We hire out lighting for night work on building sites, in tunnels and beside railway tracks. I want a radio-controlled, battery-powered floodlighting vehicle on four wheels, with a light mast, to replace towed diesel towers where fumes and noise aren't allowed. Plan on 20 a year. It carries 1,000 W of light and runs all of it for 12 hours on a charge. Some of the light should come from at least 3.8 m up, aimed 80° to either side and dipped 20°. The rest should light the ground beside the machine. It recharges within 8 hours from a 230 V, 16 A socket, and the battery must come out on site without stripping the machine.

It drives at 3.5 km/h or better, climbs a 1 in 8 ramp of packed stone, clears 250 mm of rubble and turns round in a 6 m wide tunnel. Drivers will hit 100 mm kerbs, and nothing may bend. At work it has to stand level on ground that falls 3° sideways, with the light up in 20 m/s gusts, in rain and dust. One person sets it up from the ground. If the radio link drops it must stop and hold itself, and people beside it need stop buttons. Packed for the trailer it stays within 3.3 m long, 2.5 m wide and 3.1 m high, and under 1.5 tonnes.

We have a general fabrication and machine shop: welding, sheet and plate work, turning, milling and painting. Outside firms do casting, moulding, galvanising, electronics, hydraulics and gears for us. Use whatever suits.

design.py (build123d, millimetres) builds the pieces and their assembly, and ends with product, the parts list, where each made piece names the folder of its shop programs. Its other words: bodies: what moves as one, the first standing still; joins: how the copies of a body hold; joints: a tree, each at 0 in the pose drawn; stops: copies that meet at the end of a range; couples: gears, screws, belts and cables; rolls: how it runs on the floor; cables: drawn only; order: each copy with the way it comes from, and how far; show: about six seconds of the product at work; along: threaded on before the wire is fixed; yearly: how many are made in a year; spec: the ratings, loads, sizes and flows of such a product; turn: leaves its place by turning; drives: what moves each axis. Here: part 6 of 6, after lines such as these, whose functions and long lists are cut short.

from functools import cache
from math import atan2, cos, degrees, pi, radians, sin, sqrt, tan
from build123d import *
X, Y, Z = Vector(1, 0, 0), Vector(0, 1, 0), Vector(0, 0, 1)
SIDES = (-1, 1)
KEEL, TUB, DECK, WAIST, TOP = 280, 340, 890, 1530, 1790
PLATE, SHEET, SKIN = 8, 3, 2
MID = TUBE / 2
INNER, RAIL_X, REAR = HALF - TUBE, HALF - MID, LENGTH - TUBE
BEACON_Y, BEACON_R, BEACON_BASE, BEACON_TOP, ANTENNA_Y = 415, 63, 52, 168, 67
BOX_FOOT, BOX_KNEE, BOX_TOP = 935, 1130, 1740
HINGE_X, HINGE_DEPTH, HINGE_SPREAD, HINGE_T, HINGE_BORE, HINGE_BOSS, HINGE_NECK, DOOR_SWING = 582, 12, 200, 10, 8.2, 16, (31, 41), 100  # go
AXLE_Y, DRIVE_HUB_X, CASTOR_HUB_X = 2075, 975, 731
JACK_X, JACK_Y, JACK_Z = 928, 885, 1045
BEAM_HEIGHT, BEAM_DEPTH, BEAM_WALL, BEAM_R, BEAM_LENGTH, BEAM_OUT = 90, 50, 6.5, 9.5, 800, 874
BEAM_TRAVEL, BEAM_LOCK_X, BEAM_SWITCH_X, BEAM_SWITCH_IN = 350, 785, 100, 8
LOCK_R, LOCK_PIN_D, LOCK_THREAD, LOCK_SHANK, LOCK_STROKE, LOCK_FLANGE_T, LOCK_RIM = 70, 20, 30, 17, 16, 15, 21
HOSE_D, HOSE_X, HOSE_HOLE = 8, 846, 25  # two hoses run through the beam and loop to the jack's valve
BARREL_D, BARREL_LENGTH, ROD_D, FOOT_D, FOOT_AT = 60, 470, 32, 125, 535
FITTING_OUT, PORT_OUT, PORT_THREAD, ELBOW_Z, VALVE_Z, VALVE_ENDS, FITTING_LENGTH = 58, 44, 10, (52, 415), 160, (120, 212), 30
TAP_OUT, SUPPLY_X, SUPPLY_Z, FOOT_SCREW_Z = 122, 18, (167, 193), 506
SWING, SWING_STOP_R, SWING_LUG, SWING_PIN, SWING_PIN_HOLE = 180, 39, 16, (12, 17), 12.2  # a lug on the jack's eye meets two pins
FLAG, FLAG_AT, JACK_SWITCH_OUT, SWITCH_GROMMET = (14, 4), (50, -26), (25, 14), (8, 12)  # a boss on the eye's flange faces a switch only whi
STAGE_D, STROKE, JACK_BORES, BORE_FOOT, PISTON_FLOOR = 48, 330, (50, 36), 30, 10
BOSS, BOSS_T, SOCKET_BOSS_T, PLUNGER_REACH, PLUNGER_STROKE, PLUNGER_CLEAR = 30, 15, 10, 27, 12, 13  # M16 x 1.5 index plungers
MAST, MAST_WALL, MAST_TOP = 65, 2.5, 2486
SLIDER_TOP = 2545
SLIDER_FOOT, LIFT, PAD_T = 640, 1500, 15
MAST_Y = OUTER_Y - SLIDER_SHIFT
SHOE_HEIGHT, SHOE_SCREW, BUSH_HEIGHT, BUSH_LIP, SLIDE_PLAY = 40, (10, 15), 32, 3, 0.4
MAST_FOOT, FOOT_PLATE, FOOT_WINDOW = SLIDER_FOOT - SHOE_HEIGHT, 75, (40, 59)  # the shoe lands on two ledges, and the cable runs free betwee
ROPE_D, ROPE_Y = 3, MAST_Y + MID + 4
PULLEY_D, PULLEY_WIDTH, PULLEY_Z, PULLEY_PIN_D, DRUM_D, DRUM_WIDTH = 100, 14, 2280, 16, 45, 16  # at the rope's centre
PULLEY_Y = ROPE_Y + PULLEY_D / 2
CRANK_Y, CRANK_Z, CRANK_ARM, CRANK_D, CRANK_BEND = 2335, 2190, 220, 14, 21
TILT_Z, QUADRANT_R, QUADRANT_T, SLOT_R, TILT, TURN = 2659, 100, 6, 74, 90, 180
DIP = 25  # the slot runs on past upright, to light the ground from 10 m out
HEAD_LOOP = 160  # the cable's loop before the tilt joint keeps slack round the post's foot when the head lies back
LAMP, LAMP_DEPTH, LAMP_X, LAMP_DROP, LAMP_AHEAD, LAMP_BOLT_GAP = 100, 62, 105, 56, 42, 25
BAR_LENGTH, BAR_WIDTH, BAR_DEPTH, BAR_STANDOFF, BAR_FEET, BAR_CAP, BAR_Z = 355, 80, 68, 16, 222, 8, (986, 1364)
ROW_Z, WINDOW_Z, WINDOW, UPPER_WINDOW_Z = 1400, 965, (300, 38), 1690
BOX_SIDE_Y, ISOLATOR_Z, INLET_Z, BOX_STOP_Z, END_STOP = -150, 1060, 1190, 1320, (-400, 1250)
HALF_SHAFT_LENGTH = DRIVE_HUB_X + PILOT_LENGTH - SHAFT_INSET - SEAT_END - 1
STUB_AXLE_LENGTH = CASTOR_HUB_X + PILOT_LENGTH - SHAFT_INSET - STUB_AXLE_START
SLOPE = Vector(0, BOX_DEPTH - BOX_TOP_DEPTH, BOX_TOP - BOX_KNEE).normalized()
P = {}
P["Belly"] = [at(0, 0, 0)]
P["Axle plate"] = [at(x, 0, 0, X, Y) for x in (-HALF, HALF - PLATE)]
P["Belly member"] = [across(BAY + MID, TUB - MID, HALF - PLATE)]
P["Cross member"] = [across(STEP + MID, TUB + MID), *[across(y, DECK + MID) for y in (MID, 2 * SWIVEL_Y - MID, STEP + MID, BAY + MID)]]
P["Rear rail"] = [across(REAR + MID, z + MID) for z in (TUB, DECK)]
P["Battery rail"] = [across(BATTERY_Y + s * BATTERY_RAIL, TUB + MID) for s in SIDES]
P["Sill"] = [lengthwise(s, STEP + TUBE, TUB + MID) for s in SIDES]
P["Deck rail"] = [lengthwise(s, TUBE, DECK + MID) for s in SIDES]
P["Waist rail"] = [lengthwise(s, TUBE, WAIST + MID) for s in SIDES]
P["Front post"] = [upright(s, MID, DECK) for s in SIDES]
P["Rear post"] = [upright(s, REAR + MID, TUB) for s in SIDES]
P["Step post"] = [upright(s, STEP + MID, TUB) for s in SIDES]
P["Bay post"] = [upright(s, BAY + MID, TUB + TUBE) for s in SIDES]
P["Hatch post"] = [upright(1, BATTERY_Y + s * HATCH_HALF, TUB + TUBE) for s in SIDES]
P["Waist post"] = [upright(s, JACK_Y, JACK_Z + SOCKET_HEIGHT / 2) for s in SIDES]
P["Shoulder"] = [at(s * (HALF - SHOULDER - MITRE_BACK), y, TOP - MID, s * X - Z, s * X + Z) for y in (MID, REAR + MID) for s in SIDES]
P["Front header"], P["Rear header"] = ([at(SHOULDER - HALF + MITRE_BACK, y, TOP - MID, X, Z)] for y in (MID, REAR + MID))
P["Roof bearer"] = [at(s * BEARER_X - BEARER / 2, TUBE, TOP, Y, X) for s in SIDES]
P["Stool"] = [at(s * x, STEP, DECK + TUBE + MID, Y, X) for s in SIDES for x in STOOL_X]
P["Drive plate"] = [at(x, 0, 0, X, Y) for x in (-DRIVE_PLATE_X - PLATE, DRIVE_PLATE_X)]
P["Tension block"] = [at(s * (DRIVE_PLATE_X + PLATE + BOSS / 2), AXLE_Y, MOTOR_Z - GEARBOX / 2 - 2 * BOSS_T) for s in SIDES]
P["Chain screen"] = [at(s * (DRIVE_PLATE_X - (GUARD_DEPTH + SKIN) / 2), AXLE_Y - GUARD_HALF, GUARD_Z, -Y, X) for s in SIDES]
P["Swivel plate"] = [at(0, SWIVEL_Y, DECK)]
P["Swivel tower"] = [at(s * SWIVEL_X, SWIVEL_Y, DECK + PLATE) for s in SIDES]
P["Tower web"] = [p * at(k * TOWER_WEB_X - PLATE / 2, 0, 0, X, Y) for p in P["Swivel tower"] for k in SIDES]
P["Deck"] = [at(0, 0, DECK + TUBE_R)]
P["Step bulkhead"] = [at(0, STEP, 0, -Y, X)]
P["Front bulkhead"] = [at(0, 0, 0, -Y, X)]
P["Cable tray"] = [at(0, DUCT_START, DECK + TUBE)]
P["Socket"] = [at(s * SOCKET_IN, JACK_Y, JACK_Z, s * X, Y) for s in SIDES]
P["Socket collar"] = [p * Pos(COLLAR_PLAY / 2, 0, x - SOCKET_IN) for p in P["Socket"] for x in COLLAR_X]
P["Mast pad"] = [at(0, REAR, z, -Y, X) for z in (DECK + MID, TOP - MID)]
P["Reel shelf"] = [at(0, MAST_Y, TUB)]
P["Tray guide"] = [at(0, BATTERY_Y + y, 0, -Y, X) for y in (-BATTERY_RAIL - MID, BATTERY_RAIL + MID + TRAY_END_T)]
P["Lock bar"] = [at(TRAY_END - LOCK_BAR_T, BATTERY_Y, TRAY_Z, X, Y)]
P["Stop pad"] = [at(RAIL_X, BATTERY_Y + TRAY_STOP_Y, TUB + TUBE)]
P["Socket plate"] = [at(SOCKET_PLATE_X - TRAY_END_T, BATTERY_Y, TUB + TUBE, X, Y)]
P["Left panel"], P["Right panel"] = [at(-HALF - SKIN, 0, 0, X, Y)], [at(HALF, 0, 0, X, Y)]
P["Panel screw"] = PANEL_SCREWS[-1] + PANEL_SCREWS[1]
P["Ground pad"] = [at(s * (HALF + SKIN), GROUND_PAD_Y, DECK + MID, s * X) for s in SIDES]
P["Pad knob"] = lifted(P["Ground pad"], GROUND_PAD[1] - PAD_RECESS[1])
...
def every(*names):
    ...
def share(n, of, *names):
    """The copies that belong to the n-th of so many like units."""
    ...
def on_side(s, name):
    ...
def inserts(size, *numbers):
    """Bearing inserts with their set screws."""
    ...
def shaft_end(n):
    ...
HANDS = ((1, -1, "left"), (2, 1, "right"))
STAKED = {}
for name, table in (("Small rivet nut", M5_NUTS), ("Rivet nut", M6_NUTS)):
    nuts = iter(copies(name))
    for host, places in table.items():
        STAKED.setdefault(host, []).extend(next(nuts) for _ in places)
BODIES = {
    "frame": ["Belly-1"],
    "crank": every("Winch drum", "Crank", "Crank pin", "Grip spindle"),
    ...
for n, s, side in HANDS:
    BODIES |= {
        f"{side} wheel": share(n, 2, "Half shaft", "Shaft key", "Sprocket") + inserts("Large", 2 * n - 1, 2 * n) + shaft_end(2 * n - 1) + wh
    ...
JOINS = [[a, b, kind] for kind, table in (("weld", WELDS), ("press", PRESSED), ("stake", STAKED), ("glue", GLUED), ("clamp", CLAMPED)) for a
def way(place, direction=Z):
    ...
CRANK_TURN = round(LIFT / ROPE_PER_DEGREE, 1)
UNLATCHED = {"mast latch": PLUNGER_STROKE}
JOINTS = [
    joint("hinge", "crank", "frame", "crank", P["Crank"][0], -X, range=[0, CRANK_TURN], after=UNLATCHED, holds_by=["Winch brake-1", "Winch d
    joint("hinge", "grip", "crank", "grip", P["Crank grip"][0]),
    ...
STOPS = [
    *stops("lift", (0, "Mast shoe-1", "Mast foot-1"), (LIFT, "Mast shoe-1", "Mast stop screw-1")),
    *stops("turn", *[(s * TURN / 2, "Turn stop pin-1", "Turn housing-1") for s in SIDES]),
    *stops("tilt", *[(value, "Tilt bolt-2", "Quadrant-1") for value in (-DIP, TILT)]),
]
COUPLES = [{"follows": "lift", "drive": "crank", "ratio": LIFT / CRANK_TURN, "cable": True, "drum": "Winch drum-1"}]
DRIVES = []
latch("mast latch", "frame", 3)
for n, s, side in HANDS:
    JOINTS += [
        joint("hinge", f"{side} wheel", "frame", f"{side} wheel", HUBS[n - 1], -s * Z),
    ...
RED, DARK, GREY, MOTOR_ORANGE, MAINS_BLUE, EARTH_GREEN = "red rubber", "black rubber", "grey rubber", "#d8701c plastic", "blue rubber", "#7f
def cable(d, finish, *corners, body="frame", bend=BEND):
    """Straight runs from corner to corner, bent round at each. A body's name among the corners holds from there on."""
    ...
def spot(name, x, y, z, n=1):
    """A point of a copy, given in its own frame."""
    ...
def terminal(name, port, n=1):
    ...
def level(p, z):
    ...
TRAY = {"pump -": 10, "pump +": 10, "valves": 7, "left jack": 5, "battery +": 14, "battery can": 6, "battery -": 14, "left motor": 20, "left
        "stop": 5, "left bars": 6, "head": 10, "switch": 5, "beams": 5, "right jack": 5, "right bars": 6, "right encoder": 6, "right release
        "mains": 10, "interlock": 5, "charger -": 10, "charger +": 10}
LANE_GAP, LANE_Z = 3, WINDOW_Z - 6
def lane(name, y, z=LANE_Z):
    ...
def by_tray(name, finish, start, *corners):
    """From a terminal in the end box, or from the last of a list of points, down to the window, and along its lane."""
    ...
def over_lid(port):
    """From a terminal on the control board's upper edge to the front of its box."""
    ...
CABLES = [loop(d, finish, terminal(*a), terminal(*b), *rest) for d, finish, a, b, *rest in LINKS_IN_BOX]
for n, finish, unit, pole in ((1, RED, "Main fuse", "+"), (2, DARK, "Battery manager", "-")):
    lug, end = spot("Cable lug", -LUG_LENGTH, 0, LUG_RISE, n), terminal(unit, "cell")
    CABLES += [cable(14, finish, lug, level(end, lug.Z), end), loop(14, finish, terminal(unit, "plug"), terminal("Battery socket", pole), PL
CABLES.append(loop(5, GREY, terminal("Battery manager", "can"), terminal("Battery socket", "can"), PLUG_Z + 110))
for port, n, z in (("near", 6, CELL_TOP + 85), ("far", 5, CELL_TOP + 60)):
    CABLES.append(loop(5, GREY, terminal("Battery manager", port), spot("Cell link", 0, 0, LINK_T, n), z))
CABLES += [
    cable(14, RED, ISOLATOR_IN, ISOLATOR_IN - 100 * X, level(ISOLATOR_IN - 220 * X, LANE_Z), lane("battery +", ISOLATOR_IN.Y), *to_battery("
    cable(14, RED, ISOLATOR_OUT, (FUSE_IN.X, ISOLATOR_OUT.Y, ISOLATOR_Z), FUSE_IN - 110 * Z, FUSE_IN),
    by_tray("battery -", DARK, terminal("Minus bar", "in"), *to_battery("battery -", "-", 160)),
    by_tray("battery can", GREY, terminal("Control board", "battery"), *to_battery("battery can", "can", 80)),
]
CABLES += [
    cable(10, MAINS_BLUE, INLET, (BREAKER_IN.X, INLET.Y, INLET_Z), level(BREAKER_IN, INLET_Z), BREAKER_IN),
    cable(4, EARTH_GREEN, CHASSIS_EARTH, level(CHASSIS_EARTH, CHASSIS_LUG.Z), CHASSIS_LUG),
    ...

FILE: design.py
# Motors, light bars, hoses and jacks
for n, s, side in HANDS:
    motor, brake, release, encoder = (spot(name, *MOTOR_PORTS[port], n) for name, port in (("Motor stator", "motor"), ("Brake body", "brake"), ("Brake body", "release"), ("Encoder", "encoder")))
    studs, bars = ([spot("Light bar foot", 0, 0, z, 4 * n - k) for k in (2, 1, 0)] for z in (-BAR_STUD, BAR_STANDOFF + 14))
    CABLES += [
        by_tray(f"{side} motor", MOTOR_ORANGE, terminal("Motor controller", "motor", n), lane(f"{side} motor", AXLE_Y), level(motor, LANE_Z), motor),
        by_tray(f"{side} brake", GREY, terminal("Safety relay", f"{side} brake"), lane(f"{side} brake", AXLE_Y + 30), (brake.X, AXLE_Y + 30, LANE_Z), brake + 60 * Z, brake),
        by_tray(f"{side} release", GREY, terminal("Safety relay", f"{side} release"), lane(f"{side} release", AXLE_Y + 40), (release.X, AXLE_Y + 40, LANE_Z), release + 50 * Z, release),
        by_tray(f"{side} encoder", GREY, terminal("Motor controller", "encoder", n), lane(f"{side} encoder", AXLE_Y + 50), (brake.X, AXLE_Y + 50, LANE_Z), encoder + 80 * Z, encoder),
        by_tray(f"{side} bars", DARK, terminal("Lamp relay", side), lane(f"{side} bars", REAR - 110), (s * 600, REAR - 110, LANE_Z), (s * 600, REAR + MID, studs[2].Z), bars[2]),
        cable(6, DARK, bars[1], studs[1] - s * 40 * X, studs[0] - s * 40 * X, bars[0]),
        *[cable(10, DARK, *[spot(name, 0, 0, FITTING_LENGTH, k) for name in ("Jack elbow", "Jack union")], body=f"{side} jack") for k in (2 * n - 1, 2 * n)],
    ]
    # Each hose has a high loop inside for the beam's travel, and one beside the jack for its swing
    for k, port in ((0, "out"), (1, "in")):
        start, end = spot("Power pack", *PACK_PORTS[f"{side} {port}"]), spot("Supply union", 0, 0, FITTING_LENGTH, 2 * n - 1 + k)
        x, y, top = JACK_X - HOSE_X, SIDES[k] * 4.3, WAIST - 100 + 40 * n + 20 * k
        inside, rise, out, over, back = (spot("Jack barrel", x, *p, n) for p in ((y, 0), (y, 95 - 12 * k), (130 + 18 * k, 120 - 12 * k), (130 + 18 * k, SUPPLY_Z[k] + 25), (-TAP_OUT, SUPPLY_Z[k])))
        CABLES.append(cable(HOSE_D, DARK, start, level(start, top), (s * 25, inside.Y, top), (s * 25, inside.Y, JACK_Z), f"{side} beam", inside, rise, out, over, f"{side} jack", back, end))
    # The stowed switch's lead runs under the hoses through the beam, and has a like loop
    plug, tail, loop_top = spot("Jack switch", JACK_SWITCH_OUT[1], 0, JACK_SWITCH_OUT[0], n), Vector(s * 42, JACK_Y + 14, JACK_Z + FLAG_AT[1]), WAIST - 150
    CABLES.append(by_tray(f"{side} jack", GREY, over_lid(f"{side} jack"), lane(f"{side} jack", JACK_Y - 200), lane(f"{side} jack", JACK_Y - 200, loop_top), level(tail, loop_top), tail,
                          f"{side} beam", (plug.X, JACK_Y - 4, plug.Z), plug))
    lock, catch = spot("Door lock", s * 4, 0, -LOCK_LENGTH), spot("Door latch", 4, 0, -LATCH_DEPTH, n)
    behind_mullion = catch - 24 * Vector(way(DOORWAY))
    CABLES.append(cable(5, DARK, lock, level(lock, BOX_KNEE + 30), behind_mullion - 200 * SLOPE, behind_mullion, catch))

# Radio, beacon, sensors and stop buttons
BOX_STOP_IN, END_STOP_IN, LEFT_STOP_IN = (spot("Stop contact block", 0, 0, CONTACT_BLOCK, n) for n in (1, 2, 3))
SWITCH_END = spot("Mast switch", 0, 0, SWITCH_LENGTH)
RADIO_PORT, BEACON_PORT = (terminal("Control board", port) for port in ("radio", "beacon"))
AERIAL, RECEIVER, LAST_CAN, TILT_CAN = terminal("Radio receiver", "aerial"), terminal("Radio receiver", "can"), terminal("Motor controller", "can out", 2), terminal("Tilt sensor", "can")
RADIO_STOP, SAFETY_RADIO, SAFETY_STOP, SAFETY_ENABLE = terminal("Radio receiver", "stop"), *[terminal("Safety relay", port) for port in ("radio", "box stop", "enable")]
ENABLE, BEAM_SWITCHES = over_lid("enable"), [spot("Beam switch", 0, 0, SWITCH_LENGTH, n) for n in (1, 2)]


def through_grommet(up, y, top):
    return spot("Grommet", 0, up, 45), spot("Grommet", 0, up, -25), (0, y, UPPER_WINDOW_Z + 3 * up), (0, y, top)


CABLES += [
    cable(5, GREY, SAFETY_STOP, level(SAFETY_STOP, 1150), level(LEFT_STOP_IN + 30 * X, 1150), LEFT_STOP_IN + 30 * X, LEFT_STOP_IN),
    cable(5, GREY, LEFT_STOP_IN, LEFT_STOP_IN + 70 * X, level(LEFT_STOP_IN + 70 * X, 1172), (-300, -200, 1172), (400, -200, 1172), level(BOX_STOP_IN - 70 * X, 1250), BOX_STOP_IN - 70 * X, BOX_STOP_IN),
    by_tray("stop", GREY, terminal("Safety relay", "end stop"), lane("stop", AXLE_Y + 70), (END_STOP[0], REAR - 100, LANE_Z + 20), END_STOP_IN - 60 * Y, END_STOP_IN),
    by_tray("switch", GREY, terminal("Control board", "switch"), lane("switch", AXLE_Y), (0, AXLE_Y, SWITCH_END.Z), SWITCH_END),
    cable(6, GREY, RADIO_PORT, RADIO_PORT + 85 * Z, (RADIO_PORT.X - 50, -60, 1550), level(RECEIVER, 1550), RECEIVER),
    cable(6, GREY, SAFETY_RADIO, level(SAFETY_RADIO, 1300), (SAFETY_RADIO.X, -100, 1360), (RADIO_STOP.X, -100, 1500), level(RADIO_STOP, 1570), RADIO_STOP),
    cable(5, GREY, *ENABLE, level(ENABLE[-1], 1210), level(SAFETY_ENABLE, 1210), SAFETY_ENABLE),
    by_tray("beams", GREY, over_lid("beams"), lane("beams", JACK_Y + 160), lane("beams", JACK_Y + 160, JACK_Z), BEAM_SWITCHES[1] + 80 * Y, BEAM_SWITCHES[1]),
    cable(5, GREY, BEAM_SWITCHES[1], *[p + 30 * Y for p in BEAM_SWITCHES[::-1]], BEAM_SWITCHES[0]),
    cable(5, DARK, AERIAL, AERIAL - 35 * Z, (-170, -80, AERIAL.Z - 35), *through_grommet(4, ANTENNA_Y, TOP - 12)),
    cable(5, GREY, BEACON_PORT, BEACON_PORT + 90 * Z, *through_grommet(-4, BEACON_Y, TOP + SKIN)),
    cable(6, GREY, LAST_CAN, LAST_CAN - 30 * Z, (LAST_CAN.X - 20, -100, LAST_CAN.Z - 30), (TILT_CAN.X, -90, 1540), TILT_CAN - 60 * Z, TILT_CAN),
]

# The head's cable dips round the reel's roller, climbs the mast's axis, and runs through the shoe, the slider and the spigot
REEL_IN, JUNCTION_IN, HEAD_LOOP_Z = (P["Cable reel"][0] * REEL_INLET).position, spot("Junction box", 0, -JUNCTION[1] / 2, 20), TILT_Z - 36
CABLES += [
    by_tray("head", DARK, terminal("Lamp relay", "head"), lane("head", REEL_IN.Y), REEL_IN + 80 * Z, REEL_IN),
    cable(TRAY["head"], DARK, spot("Cable reel", *REEL_SPOUT.position), spot("Cable reel", *ROLLER_CORNER), "slider", spot("Cable gland", 0, 0, GLAND_HEIGHT - 5), (0, MAST_Y, SLIDER_TOP),
          "knuckle", (0, MAST_Y, HEAD_LOOP_Z), (0, MAST_Y + HEAD_LOOP, HEAD_LOOP_Z), "head", JUNCTION_IN - 70 * Z, JUNCTION_IN, bend=3.1),
]
for n in range(1, len(P["Lamp"]) + 1):
    s, row = SIDES[(n - 1) % 2], (n - 1) // 2
    end = spot("Lamp", s * 20, LAMP / 2, 6, n)
    start = spot("Junction box", -s * (30 - 11 * row), JUNCTION[1] / 2, 23) if row else spot("Junction box", -s * JUNCTION[0] / 2, 12, 23)
    CABLES.append(cable(5, DARK, start, *([level(start, end.Z + 35)] if row else []), level(end, end.Z + 35 if row else start.Z), end, body="head"))


def wrap(y, z, radius, x, angles, body):
    """Points of the rope on a wheel, which it passes toward smaller angles."""
    return [[body, xyz((x, y + radius * cos(radians(a)), z + radius * sin(radians(a)))), xyz((0, sin(radians(a)), -cos(radians(a))))] for a in angles]


ROPE = cable(ROPE_D, "steel", P["Rope ferrule"][0].position, (0, MAST_Y + MID, SLIDER_FOOT - SHOE_HEIGHT + 8), (0, ROPE_Y - 1, SLIDER_FOOT - 8), (0, ROPE_Y - 1, SLIDER_FOOT), body="slider")
ROPE["through"] += wrap(PULLEY_Y, PULLEY_Z, PULLEY_D / 2, 0, (180, 131, 82, 34, -15), "frame") + wrap(CRANK_Y, CRANK_Z, DRUM_D / 2, 0, (-15, -70, -130, -190), "crank")
CABLES.append(ROPE)

# ---------------------------------------------------------------- order of assembly


def put(what, *moves, **more):
    """A step. The moves lead from the place of the copies to where they come from."""
    step = {"put": what if isinstance(what, list) else [what], **more}
    if len(moves) == 1:
        return step | {"from": xyz(moves[0].normalized(), 7), "travel": round(moves[0].length)}
    return step | ({"path": [xyz(m) for m in moves]} if moves else {})


def fit(what, travel):
    """Steps for copies that come along their own z, one step for each direction."""
    batches = {}
    for copy in what:
        name, n = copy.rsplit("-", 1)
        batches.setdefault((name, *way(P[name][int(n) - 1])), []).append(copy)
    return [put(batch, Vector(direction) * travel) for (_, *direction), batch in batches.items()]


def each(what, *moves):
    return [put(copy, *moves) for copy in what]


def group(name, steps, *moves, **more):
    return [{"group": name, "steps": steps}, put("@" + name, *moves, **more)]


def bearing(size, n, travel):
    return fit([f"{size} bearing housing-{n}"], travel)[0] | {"put": [f"{size} bearing housing-{n}", f"{size} bearing insert-{n}"]}


# The chassis is welded up in a jig. It and every other weldment are coated before rivet nuts and bought parts go on
ORDER = [put("Belly-1"), put("Belly member-1", 100 * Z), put("Cross member-1", 100 * Z), put("Rear rail-1", 100 * Z)]
ORDER[1:1] = [put(f"Axle plate-{n}", s * 100 * X) for n, s, side in HANDS]
ORDER += [put(every(name), 100 * Z) for name in ("Step post", "Sill", "Battery rail", "Bay post", "Hatch post", "Lock bar", "Stop pad", "Tray guide", "Socket plate", "Drive plate", "Tension block", "Chain screen")]
ORDER += [put(every("Rear post"), 100 * Y), put("Reel shelf-1", 100 * Z), put(every("Deck rail"), 100 * Z), put(copies("Cross member", 3, 4, 5), 100 * Z), put("Rear rail-2", 100 * Y)]
ORDER += [put(every("Front post"), 100 * Z), put("Cross member-2", -100 * Y), put("Swivel plate-1", 100 * Z), put(every("Tower web"), 100 * Z), put(every("Swivel tower"), 200 * Z), put("Step bulkhead-1", -100 * Y), put("Deck-1", 100 * Z)]
ORDER += [put(every(name), 100 * Z) for name in ("Cable tray", "Stool")]
for n, s, side in HANDS:
    ORDER += group(f"{side} socket", [put(f"Socket-{n}"), *each(share(n, 2, "Socket collar"), s * 450 * X)], 100 * Z)

ORDER += [put(every(name), 100 * Z) for name in ("Waist post", "Waist rail", "Shoulder", "Front header", "Rear header", "Roof bearer")]
ORDER += [put(every("Plunger boss"), 50 * Y), *fit(every("Panel tab"), 20), put(every("Mast pad"), -100 * Y), *group("bulkhead", [put("Front bulkhead-1"), put("Earth stud-1", 30 * Y)], -100 * Y)]
ORDER += fit([c for host, nuts in STAKED.items() if host not in ("Lamp rail-1", "Right panel-1") for c in nuts], 20)

# Drives and castors
for n, s, side in HANDS:
    out, outer, inner, lower, upper = s * X, 2 * n - 1, 2 * n, 2 * n + 3, 2 * n + 4
    from_the_end = 80 * out, 200 * Z, 400 * Y
    ORDER += [put([f"Large bearing housing-{inner}", f"Large bearing insert-{inner}"], *from_the_end), *fit(share(inner, 8, "Bearing bolt"), 90), put(share(inner, 8, "Bearing nut"), *from_the_end)]
    ORDER += [bearing("Large", outer, 80), *fit(share(outer, 8, "Bearing bolt"), 90), *fit(share(outer, 8, "Bearing nut"), 80)]
    for k, clear in ((lower, 60 * Z), (upper, -40 * Z)):
        ORDER += [bearing("Large", k, 80), *fit(share(k, 8, "Bearing bolt"), 90), *[put(copy, clear, end * 70 * X) for copy, end in zip(share(k, 8, "Bearing nut"), (1, -1))]]
    ORDER += group(f"{side} half shaft", [put(f"Half shaft-{n}"), put(f"Hub boss-{n}", 80 * out), put(f"Hub flange-{n}", -HALF_SHAFT_LENGTH * out)], 900 * out)
    ORDER += [*fit(inserts("Large", outer, inner)[2:], 20), *fit([f"Shaft key-{n}"], 30), put(f"Sprocket-{n}", -95 * out), *fit(shaft_end(outer), 40)]
    ORDER += [put(f"Tension nut-{n}", -30 * Z), put(f"Tension screw-{n}", -70 * Z)]
    gearmotor = [put(share(n, 2, "Gearbox housing", "Gearbox output", "Gearbox input")), put(share(n, 2, "Motor stator", "Motor rotor"), 80 * out), *fit(share(n, 2, "Motor screw"), 130)]
    gearmotor += [put(share(n, 2, "Brake body", "Brake disc"), 80 * out), *fit(share(n, 2, "Brake screw", "Encoder", "Encoder screw"), 70)]
    ORDER += group(f"{side} gearmotor", gearmotor, 75 * out, 500 * Y)
    ORDER += [*fit(share(n, 2, "Gearbox washer", "Gearbox bolt"), 60), *[put(copies("Gearbox nut", *[4 * n - k for k in pair]), 25 * out, up * Z, 400 * Y) for pair, up in (((0, 3), 50), ((1, 2), -40))]]
    ORDER += [put(f"Pinion-{n}", -80 * out), *fit(shaft_end(inner), 40), put(f"Chain-{n}", in_place="opened")]
    ORDER += [*group(f"{side} chain guard", [put(f"Chain guard-{n}"), put(f"Guard lid-{n}", 30 * Z)], 100 * Z, 450 * Y), *fit(share(n, 2, "Guard screw"), 20)]
    stub_axle = [put(f"Stub axle-{n}"), put(f"Hub boss-{n + 2}", 80 * out), put(f"Hub flange-{n + 2}", -STUB_AXLE_LENGTH * out)]
    castor = [put(f"Castor head-{n}"), put(f"Spindle-{n}", 150 * Z), put(f"Castor leg-{n}", -100 * Y), put(f"Leg gusset-{n}", -100 * out), put(share(n, 2, "Leg sleeve"), -120 * out)]
    castor += [put(f"Leg cap-{3 * n - 2}", -30 * out), *fit(copies("Leg cap", 3 * n - 1, 3 * n), 30), bearing("Small", outer, 80), bearing("Small", inner, 80)]
    castor += [*fit(share(n, 2, "Leg bolt"), 170), *fit(share(n, 2, "Leg nut"), 40), *group(f"{side} stub axle", stub_axle, 250 * out), *fit(inserts("Small", outer, inner)[2:], 20)]
    ORDER += [*group(f"{side} castor", castor, -330 * Z), *fit(shaft_end(n + 4) + inserts("Large", lower, upper)[2:], 40)]

# Electrics
control_box = [put("Control box-1"), *fit(every("Control board", "Board screw", "Control box lid", "Lid screw"), 60)]
ORDER += [*fit(every("Power pack", "Charger"), 300), *fit(every("Deck screw"), 20), *fit(every("Edge trim", "Grommet"), 20), *group("control box", control_box, -100 * Y)]
ORDER += fit(every(*[name for name in ON_BULKHEAD if name != "Control box"]), 100) + fit(every("Switchgear screw") + ["Earth lug-1"], 20) + fit(["Earth nut-1"], 20)
ORDER += [put(every("Roller track"), 40 * Z, 1200 * X), put(every("Track screw"), 50 * Z, 1200 * X), *fit(every("Beam switch", "Roof pin"), 30)]
ORDER += [*fit(every("Plug mount", "Plug carrier", "Mount screw", "Battery plug", "Socket screw"), 60), put("Cable reel-1", 60 * Z, 400 * Y), *fit(every("Reel screw"), 20)]

# Mast and head
slider = [put("Mast slider-1"), put("Clamp boss-1", 30 * Y), put("Mouth bush-1", -SLIDER_TOP * Z), put("Mast shoe-1", -60 * Z), *fit(every("Shoe screw", "Rope ferrule", "Cable gland"), 20)]
slider += [put("Turn housing-1", 100 * Z), *fit(every("Housing screw"), 20)]
winch = [put(every("Winch brake", "Winch drum"), 130 * X), *fit(every("Winch screw"), 25), put("Winch nut-3", -12 * X, 45 * Z, 130 * Y), put(copies("Winch nut", 1, 2), -12 * X, 100 * Y), put("Crank-1", 40 * X), put("Crank pin-1", 40 * Y), put(every("Grip spindle", "Crank grip"), 30 * X)]
pulley = [put("Pulley pin-1"), put("Pulley-1", 60 * X), put("Pulley spacer-1", 60 * X)]
mast = [put("Mast tube-1"), put("Stop boss-1", 30 * Y), put("Winch cheek-1", -30 * X), put("Brake cheek-1", 30 * X), put("Pulley hood-1", 30 * Z), put("Latch boss-1", 30 * Y), put("Mast lug-1", 30 * Y), put("Mast foot-1", -30 * Z)]
mast += [*group("slider", slider, (MAST_TOP - MAST_FOOT + 50) * Z), *fit(every("Bush screw", "Mast stop screw", "Mast switch"), 20), put(["Plunger body-3", "Plunger pin-3"], 50 * Y)]
mast += [*group("pulley", pulley, 150 * Y), *fit(every("Pulley bolt", "Pulley washer", "Pulley nut", "Rope keeper"), 100), *winch]
ORDER += [*group("mast", mast, -60 * Y, TOP * Z), put(every("Mast clamp"), -100 * Y), *fit(every("Mast clamp bolt"), 40)]
knuckle = [put("Knuckle block-1"), put("Spigot-1", -80 * Z), put("Quadrant-1", -30 * X), put("Quadrant-2", 30 * X), put("Turn stop pin-1", -30 * Z), put("Spigot grommet-1", 30 * Z)]
head = [put("Lamp post-1"), *fit(every("Crush tube", "Post cap"), 70), put(every("Lamp rail"), 60 * Y), put(every("Rail sleeve"), 60 * Z), put("Side guard-1", -30 * X), put("Side guard-2", 30 * X)]
for n in range(1, len(P["Lamp"]) + 1):
    head += group(f"lamp {n}", [put(f"Stirrup-{n}"), put(share(n, 6, "Lamp", "Lamp lens"), 100 * Y), *fit(share(n, 6, "Lamp washer", "Lamp screw"), 20)], 120 * Y)
    head += [*fit(share(n, 6, "Stirrup bolt"), 75), *fit(share(n, 6, "Stirrup nut"), 20)]
head += [*fit(STAKED["Lamp rail-1"], 20), put("Junction box-1", 40 * Y), *fit(every("Junction screw", "Friction washer"), 40)]
ORDER += [*group("knuckle", knuckle, 110 * Z), *fit(every("Turn clamp screw"), 40), *group("head", head, 160 * Z), *fit(every("Tilt washer"), 20), *fit(every("Tilt bolt"), 110), *fit(every("Tilt nut"), 40)]

# Side panels and light bars
for n, s, side in HANDS:
    ORDER += group(f"{side} panel", [put(f"{side.title()} panel-1"), put(on_side(s, "Panel stud"), s * 30 * X)], s * 110 * X, TOP * Z)
    ORDER += [*fit(share(n, 2, "Panel screw"), 20), put(on_side(s, "Panel nut"), -s * 100 * X, TOP * Z)]
ORDER += fit(STAKED["Right panel-1"], 20)
for n in range(1, len(P["Light bar"]) + 1):
    ORDER += group(f"light bar {n}", [put(share(n, 4, "Light bar", "Light bar lens")), *fit(share(n, 4, "Light bar foot"), -30)], SIDES[n > 2] * 100 * X)
ORDER += fit(every("Light bar nut"), 30)

# Outriggers, while the body is still open from above
for n, s, side in HANDS:
    out = s * X
    beam = [put(f"Beam end plate-{n}"), put(f"Jack pivot-{n}", 60 * out), *fit(share(n, 2, "Swing stop pin"), 30), put(f"Beam-{n}", -50 * out)]
    beam += [*fit(share(n, 2, "Beam lug", "Hose grommet", "Switch grommet", "Jack switch", "Wear pad", "Pad screw", "Ring pin"), 20), put(share(n, 2, "Lock body", "Lock pin"), -50 * out)]
    beam += [put(f"Swing washer-{2 * n - 1}", 100 * out)]
    ORDER += [*group(f"{side} beam", beam, BEAM_LENGTH * out), *fit(share(n, 2, "Beam stop screw", "Beam stop nut"), 30), put([f"Plunger body-{n}", f"Plunger pin-{n}"], 50 * Y)]
    jack = [put(share(n, 2, "Jack barrel", "Jack stage", "Jack rod")), put(f"Jack foot-{n}", 40 * Z), *fit([f"Foot screw-{n}"], 20), put(share(n, 2, "Jack valve", "Jack tap lever"), s * 30 * Y)]
    jack += [*fit(share(n, 2, "Jack union", "Supply union"), 30), put(share(n, 2, "Jack elbow"), s * 40 * Y)]
    ORDER += [*group(f"{side} jack", jack, 100 * out), *fit([f"Swing washer-{2 * n}"] + share(n, 2, "Pressure ring", "Swing spring", "Pivot cap", "Pivot cap screw"), 40)]

# Roof, end box and doors
roof = [put("Roof-1"), put(every("Roof side"), 30 * Z), put(every("Roof rib"), -30 * Z), put(every("Beacon base", "Beacon lens", "Beacon lamp"), 50 * Z), *fit(every("Beacon plate", "Beacon screw", "Antenna", "Antenna nut"), 30)]
ORDER += [*group("roof", roof, 50 * UNHOOK, -280 * Y, 300 * Z), put(every("Roof shim"), -70 * Z), put(every("Roof screw"), 20 * X, -70 * Z)]
ORDER += [put(f"Mast collar-{n}", s * 80 * X) for n, s, side in HANDS]
end_box = [put("Box wrapper-1"), put("Left box side-1", -50 * X), *group("box side", [put("Right box side-1"), put("Earth stud-2", 30 * X)], 50 * X)]
OUTWARD = Vector(way(DOORWAY))
end_box += [put(every(name), -40 * OUTWARD) for name in ("Land packer", "Side packer", "Door land")]
end_box += [*[put(share(n, 2, "Hinge lug"), -20 * OUTWARD, -s * 40 * X, 320 * Y) for n, s, side in HANDS], put(every("Door seal"), 30 * OUTWARD)]
for n, s, side in HANDS:
    hinge = DOOR_FRAMES[n - 1] * Pos(HINGE_X, 0, -HINGE_DEPTH)
    door = [put(f"Door-{n}"), *each(share(n, 2, "Door rib", "Door keeper"), -40 * OUTWARD), put(share(n, 2, "Hinge arm"), -60 * OUTWARD)]
    end_box += group(f"{side} door", door, -6.5 * OUTWARD, -s * 45 * X, 100 * OUTWARD, turn={"at": xyz(hinge.position), "axis": way(hinge, Y), "angle": 60})
    end_box += [put(share(n, 2, "Door latch", "Latch bolt"), -s * 9 * X, -60 * OUTWARD), *fit(share(n, 2, "Latch screw"), 20)]
end_box += [put(share(1, 2, "Hinge washer"), -60 * OUTWARD), *fit(share(2, 2, "Hinge washer") + every("Hinge spring", "Hinge screw"), 60)]
end_box += fit(every("Door lock", "Door lock nut", "Isolator", "Charge inlet", "Isolator screw", "Isolator nut") + ["Stop button-1", "Stop contact block-1", "Stop button-3", "Stop contact block-3", "Earth lug-2", "Earth nut-2"], 70)
ORDER += [*group("end box", end_box, -350 * Y), *fit(every("Box screw"), 20)]


def with_handles(panel, *numbers):
    return [put(panel), *fit(copies("Handle", *numbers), 40), *fit(copies("Handle screw", *[2 * n - k for n in numbers for k in (1, 0)]), 20)]


# The battery rolls in from the right; the hatches, the end panels and the wheels go on last
battery = [put("Battery tray-1"), put(every("Tray end", "Tray plug end"), 300 * Z), *fit(every("Strap pad", "Tray tab", "Guide pin"), 30), put("Tray lug-1", -30 * Z), put(every("Cell packing"), 350 * Z)]
battery += [*each(every("Cell"), 350 * Z), put(every("Cell link", "Cable lug"), 30 * Z), *fit(every("Cell bolt"), 30), put(every("Link boot", "Lug boot"), 40 * Z)]
battery += [put(every("Cell strap"), 120 * Z), *fit(every("Strap screw"), 20), *fit(every("Main fuse", "Battery socket", "Battery manager"), 70), *fit(every("Tray gear screw"), 20)]
ORDER += [*group("battery", battery, 1300 * X), *fit(every("Tray washer", "Tray bolt", "Tray stop screw"), 30)]
for n in (1, 2):
    ORDER += [*group(f"hatch {n}", with_handles(f"Hatch-{n}", n + 4) + each(share(n, 2, "Hatch packer", "Hatch seal"), -30 * X), 30 * X), *fit(share(n, 2, "Hatch screw"), 30)]
ORDER += [*group("end panel", with_handles("End panel-1", 3, 4) + fit(["Stop button-2", "Stop contact block-2"], 40), 100 * Y), *fit(every("End panel screw"), 20)]
ORDER += [*group("drive cover", with_handles("Drive cover-1", 1, 2), 100 * Y), *fit(every("Cover screw"), 20)]
ORDER += fit(every("Ground pad", "Pad knob"), 40)
for n, hub in enumerate(HUBS, 1):
    ORDER += [put([f"Rim-{n}", f"Tyre-{n}"], 300 * Vector(way(hub))), *fit(share(n, 4, "Wheel bolt"), 60), *fit(share(n, 4, "Wheel nut"), 135)]


def both(**values):
    return {f"{side} {name.replace('_', ' ')}": value for name, value in values.items() for n, s, side in HANDS}

product = {
    "name": "Radio-controlled floodlighting vehicle",
    "yearly": 20,
    "pieces": PIECES,
    "bodies": BODIES,
    "joins": JOINS,
    "joints": JOINTS,
    "stops": STOPS,
    "couples": COUPLES,
    "drives": DRIVES,
    "rolls": {"along": [0, 1, 0], "wheels": [[f"{side} {name}", f"Tyre-{n + k}"] for name, k in (("wheel", 0), ("castor wheel", 2)) for n, s, side in HANDS]},
    "cables": CABLES,
    "order": ORDER,
    "show": [
        {"move": {"roll": 900, **both(swivel=25)}, "seconds": 1},
        {"move": {"roll": 1500, **both(swivel=0)}, "seconds": 0.8},
        {"move": {**both(beam_latch=PLUNGER_STROKE, jack_latch=LOCK_STROKE), **UNLATCHED}, "seconds": 0.2},
        {"move": both(beam=BEAM_TRAVEL, swing=SWING), "seconds": 1.2},
        {"move": both(beam_latch=0, jack_latch=0, jack_stage=STROKE, jack_foot=JACK_Z - FOOT_AT - STROKE), "seconds": 0.8},
        {"move": {"crank": CRANK_TURN, "pulley": -round(CRANK_TURN * DRUM_D / PULLEY_D)}, "seconds": 2, "steady": True},
        {"move": {"mast latch": 0}, "seconds": 0.1},
        {"light": True, "seconds": 0.3},
        {"move": {"tilt": TILT}, "seconds": 0.6},
        {"move": {"turn": TURN / 2}, "seconds": 0.5},
        {"move": {"tilt": -DIP, "turn": -TURN / 4}, "seconds": 0.9},
    ],
    "spec": {"grams": 1200000, "volts": 25.6, "watts": 1000, "run_hours": 12},
}
